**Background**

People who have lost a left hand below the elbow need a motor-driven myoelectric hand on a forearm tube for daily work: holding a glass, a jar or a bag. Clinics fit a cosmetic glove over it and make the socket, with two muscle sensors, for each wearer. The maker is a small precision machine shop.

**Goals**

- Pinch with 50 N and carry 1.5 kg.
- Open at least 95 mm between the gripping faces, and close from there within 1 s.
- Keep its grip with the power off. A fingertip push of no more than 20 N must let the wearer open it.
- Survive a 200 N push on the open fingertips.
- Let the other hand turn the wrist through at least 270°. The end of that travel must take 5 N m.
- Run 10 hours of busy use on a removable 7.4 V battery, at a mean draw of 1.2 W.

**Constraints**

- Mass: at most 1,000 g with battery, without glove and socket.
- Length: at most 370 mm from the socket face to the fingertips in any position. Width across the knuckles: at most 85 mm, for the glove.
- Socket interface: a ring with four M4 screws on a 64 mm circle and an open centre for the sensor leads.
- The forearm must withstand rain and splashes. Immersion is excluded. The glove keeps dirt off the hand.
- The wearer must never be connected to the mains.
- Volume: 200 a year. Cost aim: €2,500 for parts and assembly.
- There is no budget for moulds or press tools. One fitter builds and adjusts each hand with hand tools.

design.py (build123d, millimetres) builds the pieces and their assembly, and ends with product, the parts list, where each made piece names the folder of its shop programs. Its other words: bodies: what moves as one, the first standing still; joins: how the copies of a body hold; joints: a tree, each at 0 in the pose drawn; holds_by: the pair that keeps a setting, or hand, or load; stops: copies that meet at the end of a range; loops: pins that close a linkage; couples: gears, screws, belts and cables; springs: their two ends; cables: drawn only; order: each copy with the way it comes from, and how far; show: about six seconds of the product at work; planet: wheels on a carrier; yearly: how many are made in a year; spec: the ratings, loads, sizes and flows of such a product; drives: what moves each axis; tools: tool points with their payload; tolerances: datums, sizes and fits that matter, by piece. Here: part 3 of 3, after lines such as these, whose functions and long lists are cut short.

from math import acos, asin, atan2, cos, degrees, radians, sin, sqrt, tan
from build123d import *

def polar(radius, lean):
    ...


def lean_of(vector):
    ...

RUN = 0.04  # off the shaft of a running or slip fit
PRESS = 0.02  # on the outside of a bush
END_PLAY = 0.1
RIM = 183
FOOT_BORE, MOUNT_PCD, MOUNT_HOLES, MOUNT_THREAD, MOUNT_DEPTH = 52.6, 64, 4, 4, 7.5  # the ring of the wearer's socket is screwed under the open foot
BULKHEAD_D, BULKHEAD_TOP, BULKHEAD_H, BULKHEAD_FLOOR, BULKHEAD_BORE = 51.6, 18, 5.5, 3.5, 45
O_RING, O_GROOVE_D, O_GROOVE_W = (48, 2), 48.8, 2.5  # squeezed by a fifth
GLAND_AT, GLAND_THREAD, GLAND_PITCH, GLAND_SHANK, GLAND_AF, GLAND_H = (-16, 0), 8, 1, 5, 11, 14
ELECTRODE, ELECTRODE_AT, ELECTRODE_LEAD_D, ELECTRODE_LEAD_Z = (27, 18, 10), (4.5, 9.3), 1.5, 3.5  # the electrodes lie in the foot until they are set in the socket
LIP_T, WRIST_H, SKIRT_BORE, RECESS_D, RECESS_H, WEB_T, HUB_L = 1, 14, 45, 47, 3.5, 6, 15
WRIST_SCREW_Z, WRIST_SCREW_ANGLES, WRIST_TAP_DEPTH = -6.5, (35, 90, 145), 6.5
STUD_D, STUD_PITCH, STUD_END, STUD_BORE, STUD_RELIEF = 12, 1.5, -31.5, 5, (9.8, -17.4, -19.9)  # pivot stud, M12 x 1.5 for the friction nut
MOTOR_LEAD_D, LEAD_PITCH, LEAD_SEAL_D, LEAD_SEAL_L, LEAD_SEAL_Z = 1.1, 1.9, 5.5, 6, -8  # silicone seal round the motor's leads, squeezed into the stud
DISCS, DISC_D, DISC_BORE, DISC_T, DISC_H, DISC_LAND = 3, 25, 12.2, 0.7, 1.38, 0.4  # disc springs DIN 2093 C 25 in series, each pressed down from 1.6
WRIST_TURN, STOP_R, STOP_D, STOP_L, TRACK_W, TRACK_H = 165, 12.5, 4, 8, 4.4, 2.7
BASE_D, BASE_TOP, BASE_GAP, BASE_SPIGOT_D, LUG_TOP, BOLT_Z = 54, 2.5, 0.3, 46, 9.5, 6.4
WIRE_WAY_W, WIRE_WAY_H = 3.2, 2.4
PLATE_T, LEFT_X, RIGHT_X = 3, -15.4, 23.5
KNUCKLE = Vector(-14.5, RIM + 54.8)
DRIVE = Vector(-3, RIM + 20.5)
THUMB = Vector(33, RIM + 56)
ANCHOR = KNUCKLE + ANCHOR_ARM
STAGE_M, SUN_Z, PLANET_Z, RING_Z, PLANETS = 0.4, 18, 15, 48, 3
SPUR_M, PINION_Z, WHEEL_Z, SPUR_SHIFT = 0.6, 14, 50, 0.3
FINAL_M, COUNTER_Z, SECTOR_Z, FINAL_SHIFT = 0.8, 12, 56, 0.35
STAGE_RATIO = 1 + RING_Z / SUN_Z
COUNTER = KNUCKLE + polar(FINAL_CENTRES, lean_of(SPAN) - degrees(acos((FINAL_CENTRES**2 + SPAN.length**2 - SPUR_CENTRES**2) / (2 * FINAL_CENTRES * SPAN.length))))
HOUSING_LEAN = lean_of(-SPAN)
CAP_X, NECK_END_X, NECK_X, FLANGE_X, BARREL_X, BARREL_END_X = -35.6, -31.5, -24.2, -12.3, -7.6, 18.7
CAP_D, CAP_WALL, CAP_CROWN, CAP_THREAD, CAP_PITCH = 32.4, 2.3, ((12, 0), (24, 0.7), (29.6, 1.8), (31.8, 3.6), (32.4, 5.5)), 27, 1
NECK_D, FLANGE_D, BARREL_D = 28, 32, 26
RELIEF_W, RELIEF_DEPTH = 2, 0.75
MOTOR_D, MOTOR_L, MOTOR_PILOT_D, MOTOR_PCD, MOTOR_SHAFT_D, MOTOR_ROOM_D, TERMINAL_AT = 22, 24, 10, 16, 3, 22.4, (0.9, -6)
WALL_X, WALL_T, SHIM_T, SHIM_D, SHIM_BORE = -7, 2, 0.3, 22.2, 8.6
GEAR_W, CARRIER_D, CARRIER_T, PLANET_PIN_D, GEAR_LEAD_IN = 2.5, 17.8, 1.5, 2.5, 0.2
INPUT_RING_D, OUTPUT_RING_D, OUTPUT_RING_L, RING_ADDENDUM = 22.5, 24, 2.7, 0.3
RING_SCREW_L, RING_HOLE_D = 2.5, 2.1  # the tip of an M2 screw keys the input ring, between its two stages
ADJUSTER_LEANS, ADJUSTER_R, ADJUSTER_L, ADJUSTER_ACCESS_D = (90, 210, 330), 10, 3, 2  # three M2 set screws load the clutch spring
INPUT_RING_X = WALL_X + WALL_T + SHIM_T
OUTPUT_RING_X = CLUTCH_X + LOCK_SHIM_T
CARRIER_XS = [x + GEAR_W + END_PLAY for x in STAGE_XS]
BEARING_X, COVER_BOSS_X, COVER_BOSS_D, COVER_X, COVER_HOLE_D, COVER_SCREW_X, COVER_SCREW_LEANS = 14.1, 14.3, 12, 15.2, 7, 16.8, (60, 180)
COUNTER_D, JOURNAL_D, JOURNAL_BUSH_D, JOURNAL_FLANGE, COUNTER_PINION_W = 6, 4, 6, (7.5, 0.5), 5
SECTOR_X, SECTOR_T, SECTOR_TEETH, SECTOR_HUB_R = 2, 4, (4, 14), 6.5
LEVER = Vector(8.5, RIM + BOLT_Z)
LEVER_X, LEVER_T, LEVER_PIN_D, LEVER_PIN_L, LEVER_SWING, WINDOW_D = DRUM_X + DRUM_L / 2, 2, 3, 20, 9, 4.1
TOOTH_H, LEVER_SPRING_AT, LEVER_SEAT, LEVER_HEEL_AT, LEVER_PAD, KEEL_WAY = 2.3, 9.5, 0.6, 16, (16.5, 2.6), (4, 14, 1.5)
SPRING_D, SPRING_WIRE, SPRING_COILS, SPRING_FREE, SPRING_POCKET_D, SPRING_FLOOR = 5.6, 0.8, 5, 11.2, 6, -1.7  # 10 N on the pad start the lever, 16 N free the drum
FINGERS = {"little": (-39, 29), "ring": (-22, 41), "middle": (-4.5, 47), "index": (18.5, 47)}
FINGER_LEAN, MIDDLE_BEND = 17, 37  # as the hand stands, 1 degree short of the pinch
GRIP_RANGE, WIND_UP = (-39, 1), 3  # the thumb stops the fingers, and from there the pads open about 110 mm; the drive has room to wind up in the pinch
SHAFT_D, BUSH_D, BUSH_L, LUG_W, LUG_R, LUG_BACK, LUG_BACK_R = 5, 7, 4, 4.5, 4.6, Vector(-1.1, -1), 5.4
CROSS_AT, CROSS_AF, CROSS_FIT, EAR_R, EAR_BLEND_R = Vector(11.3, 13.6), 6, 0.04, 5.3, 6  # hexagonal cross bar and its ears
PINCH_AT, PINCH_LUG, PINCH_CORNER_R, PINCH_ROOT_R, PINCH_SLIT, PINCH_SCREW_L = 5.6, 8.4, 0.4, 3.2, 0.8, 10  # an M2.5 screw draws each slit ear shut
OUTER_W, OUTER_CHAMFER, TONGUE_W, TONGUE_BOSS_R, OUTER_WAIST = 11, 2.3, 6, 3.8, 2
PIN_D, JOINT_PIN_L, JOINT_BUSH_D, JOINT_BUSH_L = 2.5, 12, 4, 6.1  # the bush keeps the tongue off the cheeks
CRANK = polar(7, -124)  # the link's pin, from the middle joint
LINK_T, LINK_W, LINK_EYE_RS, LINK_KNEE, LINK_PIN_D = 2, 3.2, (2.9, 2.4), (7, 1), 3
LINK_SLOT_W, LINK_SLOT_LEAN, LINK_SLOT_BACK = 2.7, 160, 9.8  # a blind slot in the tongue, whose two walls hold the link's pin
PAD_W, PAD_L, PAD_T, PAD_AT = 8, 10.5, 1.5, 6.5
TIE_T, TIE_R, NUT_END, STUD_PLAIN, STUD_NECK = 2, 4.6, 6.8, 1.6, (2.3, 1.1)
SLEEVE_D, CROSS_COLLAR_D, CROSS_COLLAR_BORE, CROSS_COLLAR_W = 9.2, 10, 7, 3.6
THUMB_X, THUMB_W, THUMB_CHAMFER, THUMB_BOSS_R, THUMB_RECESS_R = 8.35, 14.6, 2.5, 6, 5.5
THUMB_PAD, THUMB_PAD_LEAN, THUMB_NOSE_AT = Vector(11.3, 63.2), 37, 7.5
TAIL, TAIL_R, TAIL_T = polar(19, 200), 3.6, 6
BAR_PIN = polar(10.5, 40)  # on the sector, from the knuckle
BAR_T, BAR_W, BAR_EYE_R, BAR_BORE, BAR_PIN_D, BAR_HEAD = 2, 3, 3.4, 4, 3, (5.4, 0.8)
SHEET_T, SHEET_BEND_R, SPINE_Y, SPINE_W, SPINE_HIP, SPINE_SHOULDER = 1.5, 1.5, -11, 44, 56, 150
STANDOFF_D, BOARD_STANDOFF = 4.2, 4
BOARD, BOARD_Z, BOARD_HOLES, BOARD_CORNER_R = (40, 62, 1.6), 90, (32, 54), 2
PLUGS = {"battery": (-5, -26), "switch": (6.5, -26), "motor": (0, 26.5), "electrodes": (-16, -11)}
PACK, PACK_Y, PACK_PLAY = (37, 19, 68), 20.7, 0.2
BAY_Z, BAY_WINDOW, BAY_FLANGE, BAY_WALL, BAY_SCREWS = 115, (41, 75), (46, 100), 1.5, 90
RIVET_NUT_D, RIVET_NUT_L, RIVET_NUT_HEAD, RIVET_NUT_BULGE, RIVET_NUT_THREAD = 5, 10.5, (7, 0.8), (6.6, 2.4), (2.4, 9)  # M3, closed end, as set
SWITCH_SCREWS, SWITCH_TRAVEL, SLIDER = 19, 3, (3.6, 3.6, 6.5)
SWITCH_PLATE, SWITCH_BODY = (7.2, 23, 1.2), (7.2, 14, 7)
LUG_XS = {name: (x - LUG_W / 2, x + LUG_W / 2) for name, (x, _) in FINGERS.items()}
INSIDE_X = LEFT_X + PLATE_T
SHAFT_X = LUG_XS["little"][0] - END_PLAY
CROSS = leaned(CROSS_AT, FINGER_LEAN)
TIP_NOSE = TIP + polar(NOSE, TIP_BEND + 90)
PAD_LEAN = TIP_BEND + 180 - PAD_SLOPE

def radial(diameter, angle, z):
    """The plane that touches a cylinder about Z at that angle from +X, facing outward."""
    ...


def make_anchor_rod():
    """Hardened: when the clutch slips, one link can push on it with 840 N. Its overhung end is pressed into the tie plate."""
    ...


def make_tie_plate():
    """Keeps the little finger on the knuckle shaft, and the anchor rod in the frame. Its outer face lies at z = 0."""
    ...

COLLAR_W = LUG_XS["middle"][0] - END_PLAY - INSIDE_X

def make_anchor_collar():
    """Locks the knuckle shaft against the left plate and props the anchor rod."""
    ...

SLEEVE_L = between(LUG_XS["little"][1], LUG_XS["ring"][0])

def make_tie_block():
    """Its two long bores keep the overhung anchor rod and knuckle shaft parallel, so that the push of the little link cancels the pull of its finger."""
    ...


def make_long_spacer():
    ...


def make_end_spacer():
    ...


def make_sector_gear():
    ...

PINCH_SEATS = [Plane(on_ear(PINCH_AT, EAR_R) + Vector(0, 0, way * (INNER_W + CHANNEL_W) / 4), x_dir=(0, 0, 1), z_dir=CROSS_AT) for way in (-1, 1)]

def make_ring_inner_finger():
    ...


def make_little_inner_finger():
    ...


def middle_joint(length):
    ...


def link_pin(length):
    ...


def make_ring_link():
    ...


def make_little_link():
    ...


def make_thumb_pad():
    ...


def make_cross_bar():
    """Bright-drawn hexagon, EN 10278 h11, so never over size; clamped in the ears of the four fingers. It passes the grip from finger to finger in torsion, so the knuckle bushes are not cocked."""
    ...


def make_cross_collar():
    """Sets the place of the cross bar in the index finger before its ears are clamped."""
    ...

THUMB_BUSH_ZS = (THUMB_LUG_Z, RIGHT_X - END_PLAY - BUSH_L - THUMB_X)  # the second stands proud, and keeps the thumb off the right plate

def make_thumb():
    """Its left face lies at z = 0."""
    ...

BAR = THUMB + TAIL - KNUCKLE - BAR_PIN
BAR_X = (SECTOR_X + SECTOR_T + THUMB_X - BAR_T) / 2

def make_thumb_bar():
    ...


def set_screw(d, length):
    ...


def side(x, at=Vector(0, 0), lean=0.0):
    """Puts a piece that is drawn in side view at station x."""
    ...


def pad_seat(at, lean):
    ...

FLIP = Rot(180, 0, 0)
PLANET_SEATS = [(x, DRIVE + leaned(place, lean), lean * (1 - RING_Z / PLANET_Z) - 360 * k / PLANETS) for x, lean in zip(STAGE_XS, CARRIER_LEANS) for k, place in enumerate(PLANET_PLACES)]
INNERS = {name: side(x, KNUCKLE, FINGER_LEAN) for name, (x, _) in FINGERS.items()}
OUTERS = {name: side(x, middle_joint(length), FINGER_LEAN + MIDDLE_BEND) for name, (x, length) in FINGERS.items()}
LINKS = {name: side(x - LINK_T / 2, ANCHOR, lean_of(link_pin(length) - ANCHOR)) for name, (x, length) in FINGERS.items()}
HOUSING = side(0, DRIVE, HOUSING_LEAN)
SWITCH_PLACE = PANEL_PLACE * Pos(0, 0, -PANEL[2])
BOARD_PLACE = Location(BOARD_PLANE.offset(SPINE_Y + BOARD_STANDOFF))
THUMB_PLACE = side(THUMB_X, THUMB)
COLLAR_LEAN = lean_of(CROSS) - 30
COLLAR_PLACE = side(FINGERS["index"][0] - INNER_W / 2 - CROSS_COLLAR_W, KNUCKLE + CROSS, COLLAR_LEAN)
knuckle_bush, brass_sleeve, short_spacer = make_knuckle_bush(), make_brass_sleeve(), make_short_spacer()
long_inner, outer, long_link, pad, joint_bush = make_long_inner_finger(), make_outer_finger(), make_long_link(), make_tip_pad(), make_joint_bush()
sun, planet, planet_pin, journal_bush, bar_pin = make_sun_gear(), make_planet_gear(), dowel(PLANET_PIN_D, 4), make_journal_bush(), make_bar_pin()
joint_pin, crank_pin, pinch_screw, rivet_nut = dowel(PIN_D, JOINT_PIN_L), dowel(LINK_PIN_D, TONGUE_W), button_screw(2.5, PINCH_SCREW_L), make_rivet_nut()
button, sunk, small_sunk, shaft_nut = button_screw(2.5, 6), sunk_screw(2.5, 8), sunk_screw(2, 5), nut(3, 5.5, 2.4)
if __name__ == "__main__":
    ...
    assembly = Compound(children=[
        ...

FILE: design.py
        *[place * shaft_nut for place in (side(RIGHT_X + PLATE_T, KNUCKLE), side(RIGHT_X + PLATE_T, THUMB), side(LEFT_X, THUMB) * FLIP)],  # Shaft nut, thread lock
        side(0, ANCHOR) * make_anchor_rod(),  # Anchor rod-1
        side(INSIDE_X, KNUCKLE) * make_anchor_collar(),  # Anchor collar-1
        side(INSIDE_X, KNUCKLE) * Location(radial(SHAFT_D - RUN + 2 * 3, 180, COLLAR_W / 2)) * set_screw(2.5, 3),  # Anchor set screw-1
        side(SHAFT_X - TIE_T, KNUCKLE) * make_tie_plate(),  # Tie plate-1
        side(SHAFT_X - TIE_T, KNUCKLE) * FLIP * sunk,  # Tie screw, thread lock-1
        side(LUG_XS["little"][1] + END_PLAY, KNUCKLE) * make_tie_block(),  # Tie block-1
        *[side(INSIDE_X + END_PLAY + k * (SLEEVE_L + END_PLAY), THUMB) * brass_sleeve for k in range(2)],  # Brass sleeve
        *[side(LUG_XS[name][1] + END_PLAY, KNUCKLE) * short_spacer for name in ("ring", "middle")],  # Short spacer
        side(SECTOR_X + SECTOR_T + END_PLAY, KNUCKLE) * make_long_spacer(),  # Long spacer-1
        side(LUG_XS["index"][1] + END_PLAY, KNUCKLE) * make_end_spacer(),  # End spacer-1
        side(SECTOR_X, KNUCKLE) * make_sector_gear(),  # Sector gear-1
        side(0, KNUCKLE + CROSS, lean_of(CROSS) - 90) * make_cross_bar(),  # Cross bar-1
        COLLAR_PLACE * make_cross_collar(),  # Cross collar-1
        COLLAR_PLACE * Location(radial(CROSS_AF + 2 * 2, 90, CROSS_COLLAR_W / 2)) * set_screw(2, 2),  # Cross set screw-1
        INNERS["little"] * make_little_inner_finger(),  # Little inner finger-1
        INNERS["ring"] * make_ring_inner_finger(),  # Ring inner finger-1
        *[INNERS[name] * long_inner for name in ("middle", "index")],  # Long inner finger
        *[place * Location(seat) * pinch_screw for place in INNERS.values() for seat in PINCH_SEATS],  # Pinch screw, thread lock
        *[place * outer for place in OUTERS.values()],  # Outer finger
        LINKS["little"] * make_little_link(),  # Little link-1
        LINKS["ring"] * make_ring_link(),  # Ring link-1
        *[LINKS[name] * long_link for name in ("middle", "index")],  # Long link
        *[place * Pos(0, 0, -BUSH_L / 2) * knuckle_bush for place in INNERS.values()],  # Knuckle bush
        side(SECTOR_X, KNUCKLE) * knuckle_bush,  # Knuckle bush-5
        *[THUMB_PLACE * Pos(0, 0, z) * knuckle_bush for z in THUMB_BUSH_ZS],  # Knuckle bush
        *[place * Pos(0, 0, -JOINT_BUSH_L / 2) * joint_bush for place in OUTERS.values()],  # Joint bush
        *[place * Pos(0, 0, -JOINT_PIN_L / 2) * joint_pin for place in OUTERS.values()],  # Joint pin
        *[place * Pos(CRANK.X, CRANK.Y, -TONGUE_W / 2) * crank_pin for place in OUTERS.values()],  # Link pin
        *[place * pad_seat(TIP_NOSE + polar(PAD_AT, PAD_LEAN), PAD_LEAN) * pad for place in OUTERS.values()],  # Tip pad
        THUMB_PLACE * Pos(0, 0, THUMB_W / 2) * pad_seat(THUMB_PAD, THUMB_PAD_LEAN) * make_thumb_pad(),  # Thumb pad-1
        THUMB_PLACE * make_thumb(),  # Thumb-1
        side(BAR_X, KNUCKLE + BAR_PIN, lean_of(BAR)) * make_thumb_bar(),  # Thumb bar-1
        side(SECTOR_X + SECTOR_T, KNUCKLE + BAR_PIN) * bar_pin,  # Bar pin-1
        side(THUMB_X, THUMB + TAIL) * FLIP * bar_pin,  # Bar pin-2
    ])


# The product

def copies(name, *numbers):
    return [f"{name}-{n}" for n in numbers]


def made(name, material, finish, **more):
    return name, {"folder": name.lower().replace(" ", "_"), "material": material, "finish": finish, **more}


def bought(name, what, finish="stainless steel", **more):
    return name, {"bought": what, "finish": finish, **more}


def thread(male, d, pitch, start, end):
    return {"male": male, "d": d, "pitch": pitch, "from": list(start), "to": list(end)}


def point(x, at):
    return [x, at.X, at.Y]


def hinge(name, on, moves, x, at, **more):
    """A hinge along the knuckles; a positive angle leans toward the palm."""
    return {"name": name, "type": "hinge", "on": on, "moves": moves, "at": point(x, at), "axis": [-1, 0, 0], **more}


def put(names, way=None, travel=None, **more):
    return {"put": [names] if isinstance(names, str) else names, **({"from": list(way), "travel": travel} if way else {}), **more}


def toward(lean):
    return point(0, polar(1, lean))


def board_plug(name, across=0.0):
    """The mouth of a plug on the board, and the way that its lead leaves."""
    return ["forearm", list((BOARD_PLACE * Pos(PLUGS[name][0] + across, PLUGS[name][1], BOARD[2] + 7)).position), [0, 1, 0]]


ALU, BRONZE, BRASS, GEAR_STEEL, TOUGH_STEEL = "aluminium 6061-T6", "phosphor bronze", "brass C360", "case-hardening steel 16MnCr5", "alloy steel 42CrMo4"
BLACK, GLOSS, BLACKENED = "#14171b anodised", "#1b242d anodised", "blackened steel"
MOTOR = "coreless brushed DC motor 22 x 24, 6 V 4.5 W, 8200 rpm, 6.7 mNm rated, 21 mNm stall, with suppression capacitor"
SWITCH = "sealed slide switch SPST 30 V 3 A, IP67, with its panel seal"
BATTERY = "clip-in prosthesis battery with its frame: lithium-ion pack 7.4 V 2.0 Ah, 37 x 19 x 68, with protection and thermistor; closed frame with foam gasket, latch, 3 A spring contacts and JST XH lead"
LEFT, RIGHT, ABOVE, BELOW, FRONT, BEHIND = (-1, 0, 0), (1, 0, 0), (0, 0, 1), (0, 0, -1), (0, -1, 0), (0, 1, 0)
INNER_COPIES = dict(zip(FINGERS, ["Little inner finger-1", "Ring inner finger-1", *copies("Long inner finger", 1, 2)]))
LINK_COPIES = dict(zip(FINGERS, ["Little link-1", "Ring link-1", *copies("Long link", 1, 2)]))
DISC_COPIES = copies("Disc spring", *range(1, DISCS + 1))
NUMBERS = {name: k + 1 for k, name in enumerate(FINGERS)}
CARRIERS = {"first carrier": "Planet carrier-1", "second carrier": "Lock driver-1", "output": "Output shaft-1"}
SUN_BODIES = ["rotor", "first carrier", "second carrier"]
STAGE_RINGS = ["Input ring gear-1", "Input ring gear-1", "Output ring gear-1"]
STAGE_PLANETS = [range(1 + k * PLANETS, 1 + (k + 1) * PLANETS) for k in range(3)]
LEADS_Y = 6.2  # leads run between the board and the battery frame
FINGER_TIP = OUTERS["index"] * pad_seat(TIP_NOSE + polar(PAD_AT, PAD_LEAN), PAD_LEAN) * Pos(0, 0, PAD_T)


def finger_steps(name):
    n, inner = NUMBERS[name], INNER_COPIES[name]
    tip = {"group": f"{name} tip", "steps": [put(f"Outer finger-{n}"), put(f"Joint bush-{n}", RIGHT, 10), put(LINK_COPIES[name], toward(FINGER_LEAN + MIDDLE_BEND + LINK_SLOT_LEAN), 12), put(f"Link pin-{n}", RIGHT, 10),
                                             put(f"Tip pad-{n}", toward(FINGER_LEAN + MIDDLE_BEND + PAD_LEAN - 90), 10)]}
    return [tip, {"group": f"{name} finger", "steps": [put(inner), put(f"Knuckle bush-{n}", RIGHT, 12), put(f"@{name} tip", toward(FINGER_LEAN + 20), 90), put(f"Joint pin-{n}", RIGHT, 16)]}]


def pinch_step(name):
    return put(copies("Pinch screw, thread lock", 2 * NUMBERS[name] - 1, 2 * NUMBERS[name]), toward(lean_of(CROSS)), PINCH_SCREW_L + 1)


def carrier_steps(k, name, *more):
    return {"group": name, "steps": [put(CARRIERS[name]), put(copies("Planet pin", *STAGE_PLANETS[k]), LEFT, 8), *more]}


def motor_lead(k):
    """From a motor terminal along the neck's slot, under the left plate and down the hollow stud."""
    way = 2 * k - 1
    on_housing = lambda *at: list((HOUSING * Pos(*at)).position)
    slot_r, groove_z, y = NECK_D / 2 - 2.1, RIM + BASE_TOP - WIRE_WAY_H / 2, way * LEAD_PITCH / 2
    return [["palm", on_housing(way * TERMINAL_AT[0], TERMINAL_AT[1] - 0.3, WALL_X - MOTOR_L - 1.3), toward(HOUSING_LEAN + 180)], ["palm", on_housing(y, -slot_r, NECK_END_X + 3), RIGHT],
            ["palm", on_housing(y, -slot_r, NECK_X - 0.5), RIGHT], ["palm", [LEFT_X - 1, y, groove_z], RIGHT], ["palm", [-3.5, y, groove_z], RIGHT], ["palm", [0, y, RIM + LEAD_SEAL_Z + LEAD_SEAL_L], BELOW],
            ["palm", [0, y, RIM + STUD_END + 2], BELOW], ["forearm", [y, LEADS_Y, BAY_Z], BELOW], ["forearm", [y, LEADS_Y, BOARD_Z - PLUGS["motor"][1] + 5], BELOW], board_plug("motor", 1.25 * way)[:2] + [FRONT]]


def cores(d, colours, *points):
    """Cores side by side in the tube, through (place, heading) pairs."""
    shifted = lambda at, k: list(Vector(at) + Vector((k - (len(colours) - 1) / 2) * (d + 0.1), 0, 0))
    return [{"d": d, "finish": f"{colour} plastic", "through": [["forearm", shifted(at, k), way] for at, way in points]} for k, colour in enumerate(colours)]


def leads(d, colours, start, heading, plug, *between):
    """From a unit in the tube up to its plug on the board."""
    x, _, z = mouth = board_plug(plug)[1]
    return cores(d, colours, (start, heading), *between, ((x, LEADS_Y, z - 7), ABOVE), (mouth, FRONT))


def electrode_lead(way):
    """From an electrode through the gland, up to the plug that the two leads share."""
    x, y = GLAND_AT[0], GLAND_AT[1] + way * LEAD_PITCH / 2
    mouth = Vector(board_plug("electrodes")[1]) + Vector(0, 0, y)
    return cores(ELECTRODE_LEAD_D, ("grey",), ((ELECTRODE_AT[0] - ELECTRODE[0] / 2, way * ELECTRODE_AT[1] / 2, ELECTRODE_LEAD_Z), LEFT), ((x, y, BULKHEAD_TOP - GLAND_SHANK), ABOVE),
                 ((x, y, BULKHEAD_TOP + GLAND_H), ABOVE), ((x, LEADS_Y + y, SPINE_HIP), ABOVE), ((x, LEADS_Y + y, mouth.Z - 7), ABOVE), (mouth, FRONT))


product = {
    "name": "Myoelectric prosthetic hand (single-motor robot hand) on its forearm tube",
    "yearly": 200,
    "pieces": dict([
        made("Forearm tube", ALU, "#62666c anodised"),
        made("Foot", ALU, "#8596a3 anodised"),
        made("Chassis", "aluminium 5052-H32", "aluminium"),
        made("Bulkhead", "acetal (POM)", "black plastic", threads=[thread(False, GLAND_THREAD, GLAND_PITCH, (*GLAND_AT, 0), (*GLAND_AT, -BULKHEAD_FLOOR))]),
        made("Panel gasket", "foam", "black foam"),  # closed-cell EPDM
        made("Switch panel", "ABS", "black plastic"),
        made("Control board", "FR4", "green plastic"),
        made("Wrist ring", ALU, "aluminium"),
        made("Wrist bush", BRONZE, "bronze"),
        made("Friction washer", "acetal (POM)", "white plastic"),

        made("Palm base", ALU, BLACK, threads=[thread(True, STUD_D, STUD_PITCH, (0, 0, STUD_END), (0, 0, STUD_RELIEF[2]))]),
        made("Left plate", "aluminium 7075-T6", BLACK),  # milled; 200 N at the very tips of the open fingers put 327 MPa on its horn
        *(made(name, ALU, BLACK) for name in ("Right plate", "Tie plate", "End cover", "Short spacer", "Long spacer", "End spacer")),
        made("Drive housing", ALU, BLACK, threads=[thread(True, CAP_THREAD, CAP_PITCH, (0, 0, NECK_END_X), (0, 0, NECK_X - RELIEF_W))]),
        made("Motor cap", "acetal (POM)", "#1a1e23 plastic", threads=[thread(False, CAP_THREAD, CAP_PITCH, (0, 0, NECK_X), (0, 0, CAP_X + CAP_WALL + RELIEF_W))]),
        *(made(name, ALU, GLOSS) for name in ("Little inner finger", "Ring inner finger", "Long inner finger", "Outer finger", "Thumb")),
        *(made(name, ALU, "aluminium") for name in ("Anchor collar", "Cross collar")),
        made("Anchor rod", "stainless steel 420", "stainless steel"),
        *(made(name, TOUGH_STEEL, "nickel") for name in ("Knuckle shaft", "Thumb shaft")),
        *(made(name, TOUGH_STEEL, BLACKENED) for name in ("Little link", "Ring link", "Long link", "Cross bar", "Bar pin")),
        made("Thumb bar", "steel C45", BLACKENED),
        made("Release lever", "stainless steel 304", "stainless steel"),
        *(made(name, BRONZE, "bronze") for name in ("Knuckle bush", "Journal bush", "Joint bush", "Clutch plate", "Pressure plate")),
        *(made(name, BRASS, "brass") for name in ("Brass sleeve", "Tie block", "Pinion spacer", "Planet gear")),
        *(made(name, TOUGH_STEEL, "steel") for name in ("Input ring gear", "Output ring gear", "Sun gear", "Planet carrier", "Lock driver", "Lock hub", "Output shaft")),
        made("Lock drum", GEAR_STEEL, "steel"),
        *(made(name, GEAR_STEEL, BLACKENED) for name in ("Drive pinion", "Spur wheel", "Countershaft", "Sector gear")),
        *(made(name, "spring steel", "steel") for name in ("Thrust shim", "Lock shim", "Clutch washer")),
        made("Lock spring", "spring steel", "steel", flexible=True),
        made("Release spring", "stainless steel 304", "stainless steel"),
        *(made(name, "rubber NBR", "#c9d2e4 rubber") for name in ("Tip pad", "Thumb pad")),
        bought("Motor stator", MOTOR, "steel", grams=45, threads=[thread(False, 2, 0.4, (way * MOTOR_PCD / 2, 0, 0), (way * MOTOR_PCD / 2, 0, -3.5)) for way in (-1, 1)]),
        bought("Motor rotor", MOTOR, "steel", grams=1.4),
        # The pack is charged off the arm, in its maker's cradle, so the wearer is never wired to the mains.
        bought("Battery pack", BATTERY, "dark grey plastic", grams=85), bought("Battery frame", BATTERY, "black plastic", material="ABS", grams=16),
        bought("Battery gasket", BATTERY, "black foam", material="foam", grams=0.2),
        bought("Electrode", "active EMG electrode 27 x 18 x 10, 5 to 19 V, with plug-in lead", "beige plastic", grams=4.4),
        bought("Cable gland", "miniature cable gland M8 x 1, IP68, with an insert for two leads of 1.5", "black plastic", material="PA6", grams=1.5,
               threads=[thread(True, GLAND_THREAD, GLAND_PITCH, (0, 0, 0), (0, 0, -GLAND_SHANK))]),
        bought("O-ring", f"ORING {O_RING[0]}x{O_RING[1]}", "black rubber"),
        bought("Switch body", SWITCH, "steel", grams=2.5, threads=[thread(False, 2, 0.4, (0, way * SWITCH_SCREWS / 2, 0), (0, way * SWITCH_SCREWS / 2, -SWITCH_PLATE[2])) for way in (-1, 1)]),
        bought("Switch slider", SWITCH, "black plastic", grams=0.2),
        bought("Clutch spring", "nested wave spring for a 24 bore, 3 turns of 2.5 x 0.35, 2 high when free, 260 N at 1.5", "steel", material="spring steel", grams=1.4),
        *(bought(f"Cover bearing {ring}", "BEARING 684", "steel") for ring in ("inner", "outer")),
        *(bought(f"Plate bearing {ring}", "BEARING 683", "steel") for ring in ("inner", "outer")),
        # All screws and nuts of hand and wrist, the set screws too, are set with medium thread lock; those that pass through plastics are not.
        *(bought(name, "ISO7380 M2.5x6") for name in ("Chassis screw", "Wrist screw", "Lug screw", "Post screw, thread lock")),
        *(bought(name, "ISO7380 M3x10") for name in ("Panel screw", "Bulkhead screw")),
        bought("Pinch screw, thread lock", f"ISO7380 M2.5x{PINCH_SCREW_L}"), bought("Clutch screw, thread lock", f"ISO4026 M2x{ADJUSTER_L}"),
        *(bought(name, "ISO10642 M2.5x8") for name in ("Plate screw", "Tie screw, thread lock")),
        bought("Switch screw", "ISO10642 M2x6"), bought("Motor screw, thread lock", "ISO10642 M2x5"),
        bought("Board screw", "ISO7380 M3x5"), bought("Cover screw, thread lock", "ISO4762 M2x4"),
        bought("Plate bolt", "ISO4762 M2.5x10"), bought("Plate nut", "ISO4032 M2.5"), bought("Shaft nut, thread lock", "ISO4032 M3"),
        bought("Anchor set screw", "ISO4026 M2.5x3", BLACKENED), bought("Cross set screw", "ISO4026 M2x2"),
        bought("Ring screw", f"ISO7045 M2x{RING_SCREW_L}"),
        bought("Board standoff", f"STANDOFF M3x{BOARD_STANDOFF}"),
        bought("Chassis nut", "CLINCH M3"),
        bought("Panel nut", "blind rivet nut M3, closed end, knurled, flat head, grip 0.5 to 2", "aluminium", material="aluminium 5052-H32", grams=0.5, set=True,
               threads=[thread(False, 3, 0.5, *((0, 0, -z) for z in RIVET_NUT_THREAD))]),
        bought("Lead seal", "silicone wire seal for a bore of 5 and two leads of 1.1", "white rubber", material="silicone", grams=0.2),
        bought("Lead sleeve", "silicone insulating sleeve, bore 4, wall 0.6", "white rubber", material="silicone", grams=0.2),
        # The nut sets the disc springs to 330 N, which makes the wrist slip at 2 N m; 0.1 of wear takes an eighth of that away.
        bought("Disc spring", "disc spring DIN 2093 C 25, 25 x 12.2 x 0.7, 1.6 high when free", "steel", material="spring steel"), bought("Wrist nut, thread lock", "ISO4035 M12x1.5"),
        bought("Wrist stop pin", f"ISO2338 {STOP_D}x{STOP_L}"), bought("Lever pin", f"ISO2338 {LEVER_PIN_D}x{LEVER_PIN_L}"),
        bought("Planet pin", f"ISO2338 {PLANET_PIN_D}x4", "steel"), bought("Joint pin", f"ISO2338 {PIN_D}x{JOINT_PIN_L}"),
        bought("Link pin", f"hardened and ground dowel pin ISO 8734 C, {LINK_PIN_D} x {TONGUE_W}", material="stainless steel 420", grams=0.33),
    ]),
    # Bushes are turned to under half of their interference, and ring gears to under half of their play.
    "tolerances": {
        **{name: {"features": [{"at": [(d + PRESS) / 2, 0, 1.5], "size": "js6"}]} for name, d in (("Knuckle bush", BUSH_D), ("Journal bush", JOURNAL_BUSH_D), ("Joint bush", JOINT_BUSH_D))},
        **{name: {"features": [{"at": [0, (d - RUN) / 2, 1.5], "size": "js7"}]} for name, d in (("Input ring gear", INPUT_RING_D), ("Output ring gear", OUTPUT_RING_D))},
        "Drive housing": {"features": [{"at": [0, d / 2, x + 2], "size": "H7"} for d, x in ((INPUT_RING_D, INPUT_RING_X), (OUTPUT_RING_D, OUTPUT_RING_X))]},
    },
    # Sleeves and spacers are free to turn on their shafts, and count with the body that carries them
    "bodies": {
        "forearm": ["Forearm tube-1"],
        "slider": ["Switch slider-1"],
        "palm": [*(f"{name}-1" for name in ("Palm base", "Wrist stop pin", "Wrist nut, thread lock", "Left plate", "Right plate", "Drive housing", "Motor cap", "Motor stator", "Thrust shim",
                                            "Input ring gear", "Ring screw", "Lock shim", "Clutch plate", "Output ring gear", "Pressure plate", "Clutch spring", "Clutch washer", "End cover", "Cover bearing outer",
                                            "Plate bearing outer", "Lever pin", "Release spring", "Knuckle shaft", "Thumb shaft",
                                            "Anchor rod", "Anchor collar", "Anchor set screw", "Tie block", "Tie plate", "Tie screw, thread lock", "Long spacer", "End spacer", "Plate bolt", "Plate nut", "Lug screw", "Lead sleeve", "Lead seal")),
                 *(f"{name}-{n}" for n in (1, 2) for name in ("Plate screw", "Journal bush", "Motor screw, thread lock", "Cover screw, thread lock", "Post screw, thread lock", "Short spacer", "Brass sleeve")),
                 *copies("Shaft nut, thread lock", 1, 2, 3), *copies("Clutch screw, thread lock", 1, 2, 3), *DISC_COPIES],
        "fingers": [*INNER_COPIES.values(), *copies("Knuckle bush", *range(1, 6)), *copies("Joint pin", *NUMBERS.values()), "Sector gear-1", "Cross bar-1", "Cross collar-1", "Cross set screw-1", "Bar pin-1",
                    *copies("Pinch screw, thread lock", *range(1, 2 * len(FINGERS) + 1))],
        **{f"{name} tip": [f"{piece}-{n}" for piece in ("Outer finger", "Joint bush", "Link pin", "Tip pad")] for name, n in NUMBERS.items()},
        **{f"{name} link": [link] for name, link in LINK_COPIES.items()},
        "thumb": ["Thumb-1", *copies("Knuckle bush", 6, 7), "Thumb pad-1", "Bar pin-2"],
        "thumb bar": ["Thumb bar-1"],
        "countershaft": ["Countershaft-1", "Spur wheel-1"],
        "output": ["Output shaft-1", *copies("Planet pin", *STAGE_PLANETS[2]), "Cover bearing inner-1", "Plate bearing inner-1", "Pinion spacer-1", "Drive pinion-1"],
        # Lock driver, spring and hub turn as one but for 18 degrees of lost motion; they are drawn with it taken up one way
        "second carrier": ["Lock driver-1", *copies("Planet pin", *STAGE_PLANETS[1]), "Lock spring-1", "Lock hub-1", "Sun gear-3"],
        "first carrier": ["Planet carrier-1", *copies("Planet pin", *STAGE_PLANETS[0]), "Sun gear-2"],
        "rotor": ["Motor rotor-1", "Sun gear-1"],
        **{f"planet {n}": [f"Planet gear-{n}"] for stage in STAGE_PLANETS for n in stage},
        "drum": ["Lock drum-1"],
        "lever": ["Release lever-1"],
    },
    "joins": [
        ["Forearm tube-1", "Foot-1", "glue"],
        # Standoffs and chassis nuts are self-clinching: their holes have the shank's size, and the metal flows into its groove
        *([copy, "Chassis-1", "press"] for copy in (*copies("Board standoff", 1, 2, 3, 4), *copies("Chassis nut", 1, 2))),
        *([copy, "Forearm tube-1", "stake"] for copy in copies("Panel nut", 1, 2, 3, 4)),
        ["Lead sleeve-1", "Palm base-1", "press"], ["Lead seal-1", "Palm base-1", "press"],
        ["Wrist bush-1", "Wrist ring-1", "press"], ["Wrist stop pin-1", "Palm base-1", "press"], ["Lever pin-1", "Palm base-1", "press"],
        ["Journal bush-1", "Left plate-1", "press"], ["Journal bush-2", "Right plate-1", "press"], ["Anchor rod-1", "Tie plate-1", "press"],
        *([copy, "Cross bar-1", "clamp"] for copy in INNER_COPIES.values()),
        ["Cover bearing outer-1", "End cover-1", "press"],  # the plate bearing's outer ring floats, so the right plate comes off
        ["Cover bearing inner-1", "Output shaft-1", "glue"], ["Plate bearing inner-1", "Output shaft-1", "glue"],
        ["Spur wheel-1", "Countershaft-1", "glue"], ["Drive pinion-1", "Output shaft-1", "glue"],  # their hexagons carry the torque; retaining compound only takes up the play
        *([f"Sun gear-{k + 1}", shaft, "press"] for k, shaft in enumerate(("Motor rotor-1", "Planet carrier-1", "Lock hub-1"))),
        *([f"Planet pin-{n}", piece, "press"] for stage, piece in zip(STAGE_PLANETS, CARRIERS.values()) for n in stage),
        *([f"{piece}-{n}", INNER_COPIES[name], "press"] for name, n in NUMBERS.items() for piece in ("Knuckle bush", "Joint pin")),
        *([f"{piece}-{n}", f"Outer finger-{n}", how] for n in NUMBERS.values() for piece, how in (("Joint bush", "press"), ("Link pin", "press"), ("Tip pad", "glue"))),
        ["Knuckle bush-5", "Sector gear-1", "press"], ["Bar pin-1", "Sector gear-1", "press"],
        *([copy, "Thumb-1", "press"] for copy in (*copies("Knuckle bush", 6, 7), "Bar pin-2")), ["Thumb pad-1", "Thumb-1", "glue"],
    ],
    "joints": [
        {"name": "wrist", "type": "hinge", "on": "forearm", "moves": "palm", "at": [0, 0, RIM - RECESS_H], "axis": [0, 0, 1], "range": [-WRIST_TURN, WRIST_TURN], "holds_by": ["Friction washer-1", "Palm base-1"]},
        hinge("grip", "palm", "fingers", SECTOR_X, KNUCKLE, range=list(GRIP_RANGE)),
        *(hinge(f"{name} middle joint", "fingers", f"{name} tip", x, middle_joint(length)) for name, (x, length) in FINGERS.items()),
        *(hinge(f"{name} link", "palm", f"{name} link", x, ANCHOR) for name, (x, _) in FINGERS.items()),
        hinge("thumb", "palm", "thumb", THUMB_X + THUMB_W - BUSH_L, THUMB),
        hinge("thumb bar", "fingers", "thumb bar", BAR_X + BAR_T / 2, KNUCKLE + BAR_PIN),
        hinge("countershaft", "palm", "countershaft", SECTOR_X, COUNTER),
        *(hinge(name, "palm", name, x, DRIVE) for name, x in zip(CARRIERS, CARRIER_XS)),
        hinge("rotor", "palm", "rotor", WALL_X, DRIVE),
        *(hinge(f"planet {k + 1}", list(CARRIERS)[k // PLANETS], f"planet {k + 1}", x + GEAR_W / 2, at) for k, (x, at, _) in enumerate(PLANET_SEATS)),
        hinge("release", "palm", "lever", LEVER_X, LEVER, range=[0, LEVER_SWING]),
        # With the lever pressed, a pull on the fingers turns the drum, and the whole train with it
        hinge("drum", "palm", "drum", LEVER_X, DRIVE, after={"release": LEVER_SWING}, holds_by=["Release lever-1", "Lock drum-1"]),
        {"name": "power", "type": "slide", "on": "forearm", "moves": "slider", "at": list(SWITCH_PLACE.position), "axis": [0, 0, -1], "range": [0, SWITCH_TRAVEL], "holds_by": ["Switch body-1", "Switch slider-1"]},
    ],
    "stops": [
        *({"joint": "wrist", "at": way * WRIST_TURN, "between": ["Wrist stop pin-1", "Wrist ring-1"]} for way in (-1, 1)),
        {"joint": "grip", "at": GRIP_RANGE[0], "between": ["Cross bar-1", "Left plate-1"]},
        {"joint": "release", "at": 0, "between": ["Release lever-1", "Lock drum-1"]}, {"joint": "release", "at": LEVER_SWING, "between": ["Release lever-1", "Palm base-1"]},
        *({"joint": "power", "at": at, "between": ["Switch slider-1", "Switch body-1"]} for at in (0, SWITCH_TRAVEL)),
    ],
    # The links bend the middle joints 1.1 degrees, and the bar swings the thumb 0.5 degrees, for each degree at the knuckles.
    "loops": [
        *({"between": [f"{name} link", f"{name} tip"], "at": point(x, link_pin(length)), "axis": [1, 0, 0]} for name, (x, length) in FINGERS.items()),
        {"between": ["thumb bar", "thumb"], "at": point(BAR_X + BAR_T / 2, THUMB + TAIL), "axis": [1, 0, 0]},
    ],
    "couples": [
        {"follows": "countershaft", "drive": "grip", "ratio": -SECTOR_Z / COUNTER_Z, "between": ["Countershaft-1", "Sector gear-1"]},
        {"follows": "output", "drive": "countershaft", "ratio": -WHEEL_Z / PINION_Z, "between": ["Drive pinion-1", "Spur wheel-1"]},
        *(couple for k, name in reversed(list(enumerate(CARRIERS))) for couple in (
            *({"follows": f"planet {n}", "drive": name, "ratio": -RING_Z / PLANET_Z, "between": [f"Planet gear-{n}", STAGE_RINGS[k]], "planet": True} for n in STAGE_PLANETS[k]),
            {"follows": SUN_BODIES[k], "drive": name, "ratio": STAGE_RATIO, "between": [f"Sun gear-{k + 1}", f"Planet gear-{STAGE_PLANETS[k][0]}"], "planet": True})),
    ],
    "springs": [{"copy": "Release spring-1", "from": ["palm", [LEVER_X, LEVER.X + LEVER_SPRING_AT, RIM + SPRING_FLOOR]], "to": ["lever", [LEVER_X, LEVER.X + LEVER_SPRING_AT, LEVER.Y + LEVER_SEAT]]}],
    # The brake is the wrap-spring lock, which needs no current
    "drives": [{"joint": "grip", "by": ["Motor stator-1", "Motor rotor-1"], "rated": 2.9, "peak": 9.2, "speed": 48, "brake": True}],
    "tools": [{"on": "Tip pad-4", "at": list(FINGER_TIP.position), "payload_kg": 1.5}],
    # Rails: battery 7.4 V, 2.7 A at most, from the pack through the contacts of its frame, fuse, slide switch and reverse guard; 5 V, 10 mA, from the board's regulator.
    # Motor: MOSFET bridge Q2 to Q5, plug "motor", red and black pair through the wrist, chopped to 6 V. Its current, read at the limit or with the clutch slipping, ends the travel.
    # Electrodes: battery rail and two analogue inputs, plug "electrodes", two three-core leads through gland and foot to the wearer's socket.
    # Battery: plug "battery"; pin 1 black, ground; pin 2 yellow, thermistor; pin 3 red, plus.
    # Slide switch: plug "switch"; it cuts the drive, and the lock holds the grip.
    # The leads in the tube are 50 longer than drawn, so that a finger can plug them through the battery window; those of the electrodes run on 200 below the gland
    "cables": [
        *({"d": MOTOR_LEAD_D, "finish": f"{colour} plastic", "through": motor_lead(k)} for k, colour in enumerate(("red", "black"))),
        *leads(1.3, ("black", "yellow", "red"), (PLUGS["battery"][0], LEADS_Y + 9, BAY_Z - BAY_WINDOW[1] / 2 + PACK_PLAY), BELOW, "battery",
               ((PLUGS["battery"][0], LEADS_Y + 4.5, BAY_Z - BAY_WINDOW[1] / 2 - 5), FRONT), ((PLUGS["battery"][0], LEADS_Y, BAY_Z - BAY_WINDOW[1] / 2), ABOVE)),
        *leads(1.3, ("orange", "orange"), (SWITCH_PLACE * Pos(0, 0, -SWITCH_BODY[2])).position, FRONT, "switch", ((4, 11, 60), ABOVE), ((PLUGS["switch"][0], LEADS_Y, BOARD_Z), ABOVE)),
        *electrode_lead(-1), *electrode_lead(1),
    ],
    # The motor's maker presses the first sun on. The lock spring is wound into its drum through a tapered sleeve. The reducer is stacked in the open, pins upward, and the housing goes over it.
    # The motor pair gets its plug after it is threaded through the stud; the plug passes nut, springs and bush when the hand comes off.
    # The clutch is set in the finished hand, through the right plate, until 115 N on a fingertip slip it.
    "order": [
        *(carrier_steps(k, name, *more) for k, (name, more) in enumerate({"first carrier": [put("Sun gear-2", RIGHT, 6)], "second carrier": [], "output": []}.items())),
        {"group": "lock hub", "steps": [put("Lock hub-1"), put("Sun gear-3", RIGHT, 6)]},
        {"group": "motor", "steps": [put(["Motor stator-1", "Motor rotor-1"]), put("Sun gear-1", RIGHT, 6)]},
        {"group": "drum", "steps": [put("Lock drum-1"), put("Lock spring-1", RIGHT, 8)]},
        {"group": "reducer", "steps": [
            put("End cover-1"), put(["Cover bearing inner-1", "Cover bearing outer-1"], LEFT, 8), put(copies("Clutch screw, thread lock", 1, 2, 3), RIGHT, 6),
            put("Clutch washer-1", LEFT, 4), put("@output", LEFT, 16), put("Clutch spring-1", LEFT, 8), put("Pressure plate-1", LEFT, 6),
            put(copies("Planet gear", *STAGE_PLANETS[2]), LEFT, 6), put("Output ring gear-1", LEFT, 6), put("Clutch plate-1", LEFT, 4), put("@lock hub", LEFT, 6), put("@drum", LEFT, 10),
            put("Lock shim-1", LEFT, 6), put("@second carrier", LEFT, 10), put(copies("Planet gear", *STAGE_PLANETS[1]), LEFT, 6), put("@first carrier", LEFT, 6),
            put(copies("Planet gear", *STAGE_PLANETS[0]), LEFT, 6), put("Input ring gear-1", LEFT, 12), put("Thrust shim-1", LEFT, 4)]},
        {"group": "drive", "steps": [
            put("Drive housing-1"), put("@motor", LEFT, 35), put(copies("Motor screw, thread lock", 1, 2), RIGHT, 30), put("@reducer", RIGHT, 26), put("Ring screw-1", BEHIND, 6),
            *(put(f"Cover screw, thread lock-{k + 1}", toward(lean), 8) for k, lean in enumerate(COVER_SCREW_LEANS)), put("Pinion spacer-1", RIGHT, 12), put("Drive pinion-1", RIGHT, 12),
            put(["Plate bearing inner-1", "Plate bearing outer-1"], RIGHT, 6)]},
        {"group": "left frame", "steps": [put("Left plate-1"), put("Journal bush-1", LEFT, 6), put("@drive", RIGHT, 25), put("Motor cap-1", LEFT, 12)]},
        {"group": "right frame", "steps": [put("Right plate-1"), put("Journal bush-2", LEFT, 8)]},
        {"group": "countershaft", "steps": [put("Countershaft-1"), put("Spur wheel-1", RIGHT, 15)]},
        *(step for name in FINGERS for step in finger_steps(name)),
        {"group": "cross bar", "steps": [put("Cross bar-1"), put("Cross collar-1", RIGHT, 25), put("Cross set screw-1", toward(COLLAR_LEAN), 6), put("@index finger", RIGHT, 25), pinch_step("index")]},
        {"group": "thumb", "steps": [put("Thumb-1"), put("Knuckle bush-6", LEFT, 12), put("Knuckle bush-7", RIGHT, 8), put("Thumb pad-1", toward(THUMB_PAD_LEAN - 90), 10), put("Thumb bar-1", LEFT, 6), put("Bar pin-2", LEFT, 10)]},
        {"group": "sector", "steps": [put("Sector gear-1"), put("Knuckle bush-5", RIGHT, 8), put("@thumb", RIGHT, 10), put("Bar pin-1", RIGHT, 25)]},
        {"group": "hand", "steps": [
            put("Palm base-1"), put("Lead sleeve-1", BELOW, 25), put("Lead seal-1", ABOVE, 12), put("Wrist stop pin-1", ABOVE, 12), put("Release spring-1", ABOVE, 12), put("Release lever-1", ABOVE, 12), put("Lever pin-1", RIGHT, 25), put("@left frame", path=[[0, -3.6, 0.7], [0, 0, 40]]),
            put(["Plate bolt-1", "Lug screw-1"], LEFT, 25), put("Plate nut-1", path=[[5, 0, 0], [0, -25, 0]]),
            put("Thumb shaft-1", RIGHT, 12), put("Shaft nut, thread lock-3", LEFT, 8), put("Brass sleeve-1", RIGHT, 50), put("Brass sleeve-2", RIGHT, 40),
            put("Knuckle shaft-1", RIGHT, 75), put("Anchor rod-1", RIGHT, 75), put("Anchor collar-1", RIGHT, 50), put("Anchor set screw-1", FRONT, 8),
            put("@middle finger", RIGHT, 50), put("Short spacer-2", RIGHT, 40), put("@sector", RIGHT, 40), put("Long spacer-1", RIGHT, 30), put("@countershaft", RIGHT, 45),
            put("@cross bar", RIGHT, 80), put("End spacer-1", RIGHT, 15),
            put("@right frame", RIGHT, 12), put(copies("Plate screw", 1, 2), RIGHT, 12), put(copies("Post screw, thread lock", 1, 2), RIGHT, 10), put(copies("Shaft nut, thread lock", 1, 2), RIGHT, 8),
            put("Short spacer-1", LEFT, 40), put("@ring finger", LEFT, 35), put("Tie block-1", LEFT, 25), put("@little finger", LEFT, 18),
            put("Tie plate-1", LEFT, 8), put("Tie screw, thread lock-1", LEFT, 12), *(pinch_step(name) for name in ("middle", "ring", "little"))]},
        {"group": "chassis", "steps": [put("Chassis-1"), put(copies("Board standoff", 1, 2, 3, 4), FRONT, 14), put(copies("Chassis nut", 1, 2), ABOVE, 4)]},
        {"group": "wrist", "steps": [
            put("Wrist ring-1"), put("O-ring-2", BELOW, 10), put("Wrist bush-1", BELOW, 18), put("Friction washer-1", ABOVE, 8), put("@hand", ABOVE, 35), *(put(copy, BELOW, 15) for copy in DISC_COPIES),
            put("Wrist nut, thread lock-1", BELOW, 15), put("@chassis", BELOW, 25), put(copies("Chassis screw", 1, 2), BELOW, 12), put("Control board-1", BEHIND, 10), put(copies("Board screw", 1, 2, 3, 4), BEHIND, 10)]},
        {"group": "panel", "steps": [put("Switch panel-1"), put(["Switch body-1", "Switch slider-1"], FRONT, 12), put(copies("Switch screw", 1, 2), BEHIND, 8)]},
        {"group": "tube", "steps": [put("Forearm tube-1"), put(copies("Panel nut", 1, 2, 3, 4), BEHIND, 14)]},
        {"group": "bulkhead", "steps": [put("Bulkhead-1"), put("O-ring-1", ABOVE, 6), put("Cable gland-1", ABOVE, 8)]},
        put("Foot-1"), put("@tube", ABOVE, 15), put("@wrist", ABOVE, RIM),
        *(put(f"Wrist screw-{k + 1}", radial(1, angle, 0).z_dir, 10) for k, angle in enumerate(WRIST_SCREW_ANGLES)),
        put("@bulkhead", BELOW, 35), put(copies("Bulkhead screw", 1, 2), BELOW, 26),
        put("Panel gasket-1", BEHIND, 6), put("@panel", BEHIND, 18), put(["Battery frame-1", "Battery gasket-1", "Battery pack-1"], BEHIND, 25), put(copies("Panel screw", 1, 2, 3, 4), BEHIND, 12),
        put(copies("Electrode", 1, 2), BELOW, 12),
    ],
    "show": [
        {"move": {"grip": GRIP_RANGE[0]}, "seconds": 1}, {"move": {"wrist": 90}, "seconds": 1}, {"move": {"grip": GRIP_RANGE[1]}, "seconds": 1}, {"move": {"grip": GRIP_RANGE[0]}, "seconds": 1},
        {"move": {"wrist": -80, "grip": GRIP_RANGE[1]}, "seconds": 1.5}, {"move": {"wrist": 0, "grip": 0}, "seconds": 0.8},
    ],
    # The watts are the mean of busy use. The loads are the pinch, and a hand's twist against the wrist's stop.
    "spec": {"grams": 785, "size": [None, None, 315], "volts": 7.4, "watts": 1.2, "run_hours": 10, "mates": [["Foot-1", f"PCD {MOUNT_PCD}"]],
             "loads": [{"on": "Tip pad-4", "newtons": 50, "at": list(FINGER_TIP.position), "way": toward(FINGER_LEAN + MIDDLE_BEND + PAD_LEAN + 90)}, {"joint": "wrist", "newton_metres": 5}]},
}
